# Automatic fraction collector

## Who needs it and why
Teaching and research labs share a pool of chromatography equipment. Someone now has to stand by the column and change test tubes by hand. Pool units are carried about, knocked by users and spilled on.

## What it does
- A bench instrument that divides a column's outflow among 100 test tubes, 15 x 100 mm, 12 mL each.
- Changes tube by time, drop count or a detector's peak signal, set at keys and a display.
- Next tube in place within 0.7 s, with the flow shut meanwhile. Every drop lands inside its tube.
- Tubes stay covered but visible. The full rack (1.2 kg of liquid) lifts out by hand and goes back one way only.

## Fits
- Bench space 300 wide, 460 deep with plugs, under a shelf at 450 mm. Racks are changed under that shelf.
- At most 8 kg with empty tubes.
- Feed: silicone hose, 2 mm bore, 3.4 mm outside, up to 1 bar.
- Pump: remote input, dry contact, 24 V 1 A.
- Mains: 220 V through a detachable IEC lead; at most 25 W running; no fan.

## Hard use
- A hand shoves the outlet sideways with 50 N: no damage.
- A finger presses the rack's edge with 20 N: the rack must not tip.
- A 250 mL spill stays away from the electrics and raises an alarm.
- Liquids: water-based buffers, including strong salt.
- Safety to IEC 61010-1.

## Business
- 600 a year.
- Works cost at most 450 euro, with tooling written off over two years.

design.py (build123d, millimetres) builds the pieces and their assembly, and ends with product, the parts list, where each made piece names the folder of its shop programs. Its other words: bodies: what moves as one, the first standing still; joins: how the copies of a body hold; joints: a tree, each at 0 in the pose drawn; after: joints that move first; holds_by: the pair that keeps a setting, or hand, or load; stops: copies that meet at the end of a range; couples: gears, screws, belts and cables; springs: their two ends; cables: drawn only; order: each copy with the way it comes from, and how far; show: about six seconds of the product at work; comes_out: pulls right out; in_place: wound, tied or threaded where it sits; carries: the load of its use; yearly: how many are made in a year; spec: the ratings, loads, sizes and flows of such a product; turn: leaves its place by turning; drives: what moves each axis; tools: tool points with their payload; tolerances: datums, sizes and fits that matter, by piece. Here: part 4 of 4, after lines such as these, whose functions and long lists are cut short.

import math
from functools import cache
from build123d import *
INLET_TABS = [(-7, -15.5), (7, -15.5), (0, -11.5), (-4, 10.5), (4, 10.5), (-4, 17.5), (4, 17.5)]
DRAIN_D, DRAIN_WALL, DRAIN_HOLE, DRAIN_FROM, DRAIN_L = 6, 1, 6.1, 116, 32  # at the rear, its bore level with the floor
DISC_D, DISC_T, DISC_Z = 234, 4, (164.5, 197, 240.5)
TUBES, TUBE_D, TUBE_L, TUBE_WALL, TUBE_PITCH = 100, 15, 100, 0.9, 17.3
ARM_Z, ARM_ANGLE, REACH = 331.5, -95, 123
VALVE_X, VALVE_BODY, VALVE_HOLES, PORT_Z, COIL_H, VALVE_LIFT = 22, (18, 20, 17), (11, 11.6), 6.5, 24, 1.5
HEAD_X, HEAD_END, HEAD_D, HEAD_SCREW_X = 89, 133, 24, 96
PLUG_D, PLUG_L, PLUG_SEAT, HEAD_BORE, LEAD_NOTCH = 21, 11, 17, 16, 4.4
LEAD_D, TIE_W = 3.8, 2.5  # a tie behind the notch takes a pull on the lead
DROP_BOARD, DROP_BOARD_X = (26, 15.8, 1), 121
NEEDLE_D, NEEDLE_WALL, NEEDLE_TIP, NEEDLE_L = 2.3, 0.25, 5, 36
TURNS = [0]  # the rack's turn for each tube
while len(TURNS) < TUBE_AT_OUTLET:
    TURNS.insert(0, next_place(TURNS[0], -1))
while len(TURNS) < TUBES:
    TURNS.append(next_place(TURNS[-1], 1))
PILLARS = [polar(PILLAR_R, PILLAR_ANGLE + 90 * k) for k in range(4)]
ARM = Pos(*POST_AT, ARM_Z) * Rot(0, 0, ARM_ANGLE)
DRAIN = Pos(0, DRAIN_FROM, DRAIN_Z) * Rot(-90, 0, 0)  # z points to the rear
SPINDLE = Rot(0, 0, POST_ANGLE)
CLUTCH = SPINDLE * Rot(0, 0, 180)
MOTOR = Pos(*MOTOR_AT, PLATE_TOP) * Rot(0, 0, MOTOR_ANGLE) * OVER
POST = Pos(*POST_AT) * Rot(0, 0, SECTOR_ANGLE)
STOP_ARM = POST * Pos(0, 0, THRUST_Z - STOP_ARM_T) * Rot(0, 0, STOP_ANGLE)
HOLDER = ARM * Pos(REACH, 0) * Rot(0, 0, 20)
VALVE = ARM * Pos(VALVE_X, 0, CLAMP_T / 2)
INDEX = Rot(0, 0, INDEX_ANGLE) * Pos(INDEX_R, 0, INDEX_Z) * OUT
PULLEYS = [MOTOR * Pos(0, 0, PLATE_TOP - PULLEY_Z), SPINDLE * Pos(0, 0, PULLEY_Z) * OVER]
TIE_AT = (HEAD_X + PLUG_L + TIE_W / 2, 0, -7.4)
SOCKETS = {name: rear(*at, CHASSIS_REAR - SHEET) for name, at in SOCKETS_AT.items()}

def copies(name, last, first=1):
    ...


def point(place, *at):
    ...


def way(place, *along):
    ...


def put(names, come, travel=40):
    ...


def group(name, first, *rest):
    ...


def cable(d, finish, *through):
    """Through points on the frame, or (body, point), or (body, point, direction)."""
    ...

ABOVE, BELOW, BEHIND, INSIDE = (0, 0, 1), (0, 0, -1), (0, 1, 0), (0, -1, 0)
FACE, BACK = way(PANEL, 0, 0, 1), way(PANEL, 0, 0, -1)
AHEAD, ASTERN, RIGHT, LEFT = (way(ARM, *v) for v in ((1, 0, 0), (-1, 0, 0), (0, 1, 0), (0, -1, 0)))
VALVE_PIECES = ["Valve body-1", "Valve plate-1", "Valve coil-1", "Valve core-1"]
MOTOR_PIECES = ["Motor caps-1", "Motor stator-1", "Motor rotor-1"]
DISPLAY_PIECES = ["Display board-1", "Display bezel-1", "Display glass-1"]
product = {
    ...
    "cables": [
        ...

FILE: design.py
        cable(LEAD_D, "black rubber", ("head", point(ARM, DROP_BOARD_X - 10, 0, -3), ASTERN), ("head", point(ARM, *TIE_AT), ASTERN),
              ("head", point(ARM, HEAD_X + PLUG_L - 1, 0, -8.5), ASTERN), ("head", point(ARM, HEAD_X, 0, -8.5), ASTERN), (93, 50, 309), (104, 73, 296), (113, 91, 272), (124, 118, 233),
              (100, 178, 120), (44, 205, 52), ("frame", point(SOCKETS["head"], 0, 0, 35), INSIDE)),
        cable(8, "#f1e7d2 plastic", ("frame", point(DRAIN, 0, 0, DRAIN_L - 12), BEHIND), ("frame", point(DRAIN, 0, 0, DRAIN_L), BEHIND), (-4, 186, 116), (-14, 214, 40),
              ("frame", (-20, 262, 4), BEHIND)),  # to a waste bottle
        cable(3.4, "#f1e7d2 plastic", ("arm", point(VALVE, 0, -25, PORT_Z), LEFT), ("arm", (50, 68, 347), INSIDE), ("arm", (68, 44, 355)), ("head", (85, 24, 368)),
              ("head", (88, 4, 391)), ("head", (85, -11, 406), INSIDE),
              ("head", point(ARM, REACH, 0, NEEDLE_TIP + NEEDLE_L + 20), BELOW), ("head", point(ARM, REACH, 0, NEEDLE_TIP + NEEDLE_L - 8), BELOW)),
        cable(3.4, "#f1e7d2 plastic", ("arm", point(VALVE, 0, 25, PORT_Z), RIGHT), ("arm", (131, 82, 326), BELOW), ("arm", (146, 105, 302)), (147, 127, 276),
              (156, 153, 240), (156, 195, 120), (150, 225, 20),
              ("frame", (150, 255, 1.7), BEHIND)),  # feed from the column
    ],
    "order": [
        {"put": ["Chassis-1"]},
        put(copies("Clinch nut", 10), ABOVE), put(copies("Clinch nut", 12, 11), INSIDE), put([*copies("Standoff", 6), *copies("Earth stud", 2)], BELOW),
        put(copies("Foot", 6), BELOW), put(copies("Foot screw", 6), BELOW), put("Hatch-1", BELOW), put(copies("Hatch screw", 4), BELOW),
        *(put(f"Earth {name}", ABOVE) for name in ("tag-1", "washer-1", "nut-1", "tag-2", "washer-2", "nut-2")),
        put(["Supply-1", "Terminal cover-1"], ABOVE, 100), put(copies("Supply washer", 4), BELOW), put(copies("Lock washer", 4), BELOW), put(copies("Supply screw", 4), BELOW),
        put(["Inlet-1", "Rocker-1"], BEHIND, 50), put(copies("Inlet screw", 2), BEHIND), put(copies("Receptacle", len(INLET_TABS)), INSIDE, 12),
        put([f"{name.title()} socket-1" for name in SOCKETS], INSIDE), put(copies("Socket nut", len(SOCKETS)), BEHIND),
        put("Main board-1", ABOVE), put(copies("Board screw", 6), ABOVE),
        group("spindle", "Spindle-1", put(["Inner ring-1", "Outer ring-1"], BELOW, 60), put(["Inner ring-2", "Outer ring-2"], ABOVE, 60)),
        group("spindle unit", "Spindle housing-1", put("@spindle", ABOVE, 110), put("Circlip-1", ABOVE, 50)),
        group("post bearing", "Post housing-1", put("Bush-1", BELOW), put("Bush-2", ABOVE)),
        *(group(f"lay gear {k}", f"Lay pinion-{k}", put(f"Lay wheel-{k}", ABOVE)) for k in (1, 2)),
        group("sector", "Sector-1", put("Flag pin-1", ABOVE)), group("stop", "Stop arm-1", put("Stop pin-1", ABOVE)),
        group("index collar", "Index collar-1", put("Index pin-1", way(SPINDLE, 0, 1, 0))),
        group("index", "Index bar-1", put("Light switch-3", way(INDEX, 0, 0, -1)), put(copies("Index screw", 2), way(INDEX, 0, 0, -1))),
        group("drive", "Drive plate-1",
              put("Grommet-1", ABOVE), put([*copies("Loom tie", 2), "Motor tie-1"], ABOVE), put(copies("Tie screw", 3), ABOVE),
              put("Spring pin-1", BELOW), put("@spindle unit", ABOVE, 60), put("@post bearing", ABOVE), put(copies("Housing screw", 6), BELOW, 60),
              put(copies("Lay stud", 2), BELOW), put(copies("Large washer", 2), ABOVE), put(copies("Stud screw", 2), ABOVE),
              put(copies("Light switch", 2), BELOW), put(copies("Switch screw", 4), BELOW),
              put(MOTOR_PIECES, ABOVE), put(copies("Motor screw", 4), BELOW),
              put("Motor pulley-1", BELOW), put("Set screw-1", way(MOTOR, 1, 0, 0), 20), put("Spindle pulley-1", BELOW, 50), put("Set screw-2", way(SPINDLE, 1, 0, 0), 10),
              put("Set screw-4", way(PULLEYS[0], 0, 1, 0), 10), put("Set screw-5", way(PULLEYS[1], 0, 1, 0), 10),
              {"put": ["Belt-1"], "in_place": "wound"},  # endless: laid on with the motor slid in, and drawn tight by sliding it out
              put("Spindle pinion-1", BELOW), put(["Detent body-1", "Detent ball-1"], way(CLUTCH, 1, 0, 0), 10),
              put("@index collar", BELOW), put("Set screw-3", way(SPINDLE, 1, 0, 0), 10), put("@index", way(INDEX, 0, 0, 1)), put(copies("Index screw", 4, 3), ABOVE),
              put("Deck post-1", ABOVE), put("Case post screw-5", BELOW),
              put("Post-1", ABOVE, 130), put("Thrust washer-1", BELOW, 60), put("@stop", BELOW, 60), put("Cross pin-1", way(STOP_ARM, 0, 1, 0), 25),
              put("Shaft collar-1", ABOVE, 230), put("Collar screw-1", way(POST, -1, 0, 0), 15),
              put("@lay gear 1", BELOW), put(copies("Spacer", 2), BELOW), put("@lay gear 2", BELOW), put(copies("E-clip", 2), (1, 0, 0), 12),
              put("@sector", BELOW, 70), put("Sector screw-1", ASTERN, 15), put("Spring-1", (0, -0.1, -1), 8),
              put(copies("Drive pillar", 4), BELOW), put(copies("Drive screw", 8, 5), ABOVE)),
        put("@drive", ABOVE, 120), put(copies("Drive screw", 4), BELOW),
        put(copies("Case post", 4), ABOVE, 130), put(copies("Case post screw", 4), BELOW),
        group("panel", "Panel-1", put([*copies("Panel stud", 3), *copies("Standoff", 10, 7), *copies("Display standoff", 4)], FACE), put("Key mat-1", BACK)),
        group("case", "Case-1", put("Panel gasket-1", FACE), put("@panel", FACE), put(copies("Panel nut", 3), BACK, 20), put("Panel tag-1", BACK, 20), put("Panel nut-4", BACK, 20),
              put(copies("Panel screw", 3), FACE), put(copies("Panel screw nut", 3), BACK, 20), put("Front lip-1", BELOW, 70), put("Overlay spacer-1", FACE), put("Overlay-1", FACE),
              put(DISPLAY_PIECES, BACK, 30), put(copies("Display screw", 4), BACK, 20), put("Key board-1", BACK, 20), put(copies("Board screw", 10, 7), BACK, 20)),
        put("@case", ABOVE, 370), *(put(f"Earth {name}-3", ABOVE, 130) for name in ("tag", "washer", "nut")),
        put("Deck seal-1", ABOVE, 240), put("Deck-1", ABOVE, 250), put(copies("Deck screw", 5), ABOVE), put(copies("Spill board", 5, 2), ABOVE),
        group("tray", "Tray-1", put("Drain tube-1", BEHIND), put("Spill board-1", ABOVE), put("Spill tie-1", ABOVE)), put("@tray", ABOVE, 240), put(copies("Tray screw", 3), ABOVE),
        put("Key-1", way(SPINDLE, 1, 0, 0), 10), group("hub", "Hub-1", put("Rack pin-1", ABOVE)), put("@hub", ABOVE), put("Hub washer-1", ABOVE, 60), put("Hub screw-1", ABOVE, 60),
        group("rack", "Bottom disc-1", put(copies("Lower pillar", 4), ABOVE), put(copies("Rack screw", 4), BELOW), put("Middle disc-1", ABOVE),
              put(copies("Upper pillar", 4), ABOVE), put("Top disc-1", ABOVE), put(copies("Rack screw", 8, 5), ABOVE)),
        put("@rack", ABOVE, 60), put(copies("Test tube", TUBES), ABOVE, 100),
        group("cover", "Cover wall-1", put("Cover top-1", ABOVE)), put("@cover", ABOVE, 140),
        group("head tube", "Head body-1", put("Drop board-1", ASTERN, 50), put("Lead tie-1", ASTERN), put("Liner-1", ABOVE), put("Needle holder-1", ABOVE), put("Head cap-1", AHEAD),
              put("Needle-1", ABOVE), put(copies("Needle screw", 2), way(HOLDER, -1, 0, 0), 10)),
        group("head", "Head collar-1", put("Arm rod-1", ASTERN), put("@head tube", AHEAD), put("Head screw-1", ABOVE)),
        group("arm", "Arm clamp-1", put([*VALVE_PIECES, "Valve plunger-1"], ABOVE), put(copies("Valve screw", 2), BELOW),
              put("Barb washer-1", RIGHT), put("Barb-1", RIGHT), put("Barb washer-2", LEFT), put("Barb-2", LEFT),
              put("@head", AHEAD), put("Thumb screw-2", RIGHT)),
        put("@arm", ABOVE, 50), put("Thumb screw-1", ASTERN), put(["Valve plug-1", "Head plug-1", "Spill plug-1"], BEHIND),
    ],
    "show": [
        {"move": {"rack": TURNS[0] + 0.1}, "seconds": 1.2},
        *(step for k in (1, 2) for step in ({"move": {"valve": VALVE_LIFT}, "seconds": 0.3}, {"move": {"valve": 0}, "seconds": 0.2}, {"move": {"rack": TURNS[k]}, "seconds": 0.4})),
        {"move": {"rack": TURNS[-1] - 0.1}, "seconds": 4, "steady": True},
        {"move": {"valve": VALVE_LIFT}, "seconds": 0.3}, {"move": {"valve": 0}, "seconds": 0.2},
    ],
    "spec": {
        "grams": 7100,  # estimated: 6.2 kg and 100 tubes
        "volts": 220,
        "watts": 25,
        "loads": [{"on": "Top disc-1", "newtons": 20, "way": list(BELOW), "at": [*PILLARS[0], DISC_Z[2] + DISC_T]},  # a finger on the rack's rim
                  {"joint": "post", "newton_metres": round(50 * REACH / 1000, 1)}],  # a hand shoves the head against the stop with 50 N
        "flows": [{"of": "water", "bar": 1, "in": point(VALVE, 0, 25, PORT_Z), "out": point(VALVE, 0, -25, PORT_Z), "open": {"valve": VALVE_LIFT}, "shut": {"valve": 0},
              "bore": 1}],
    },
}
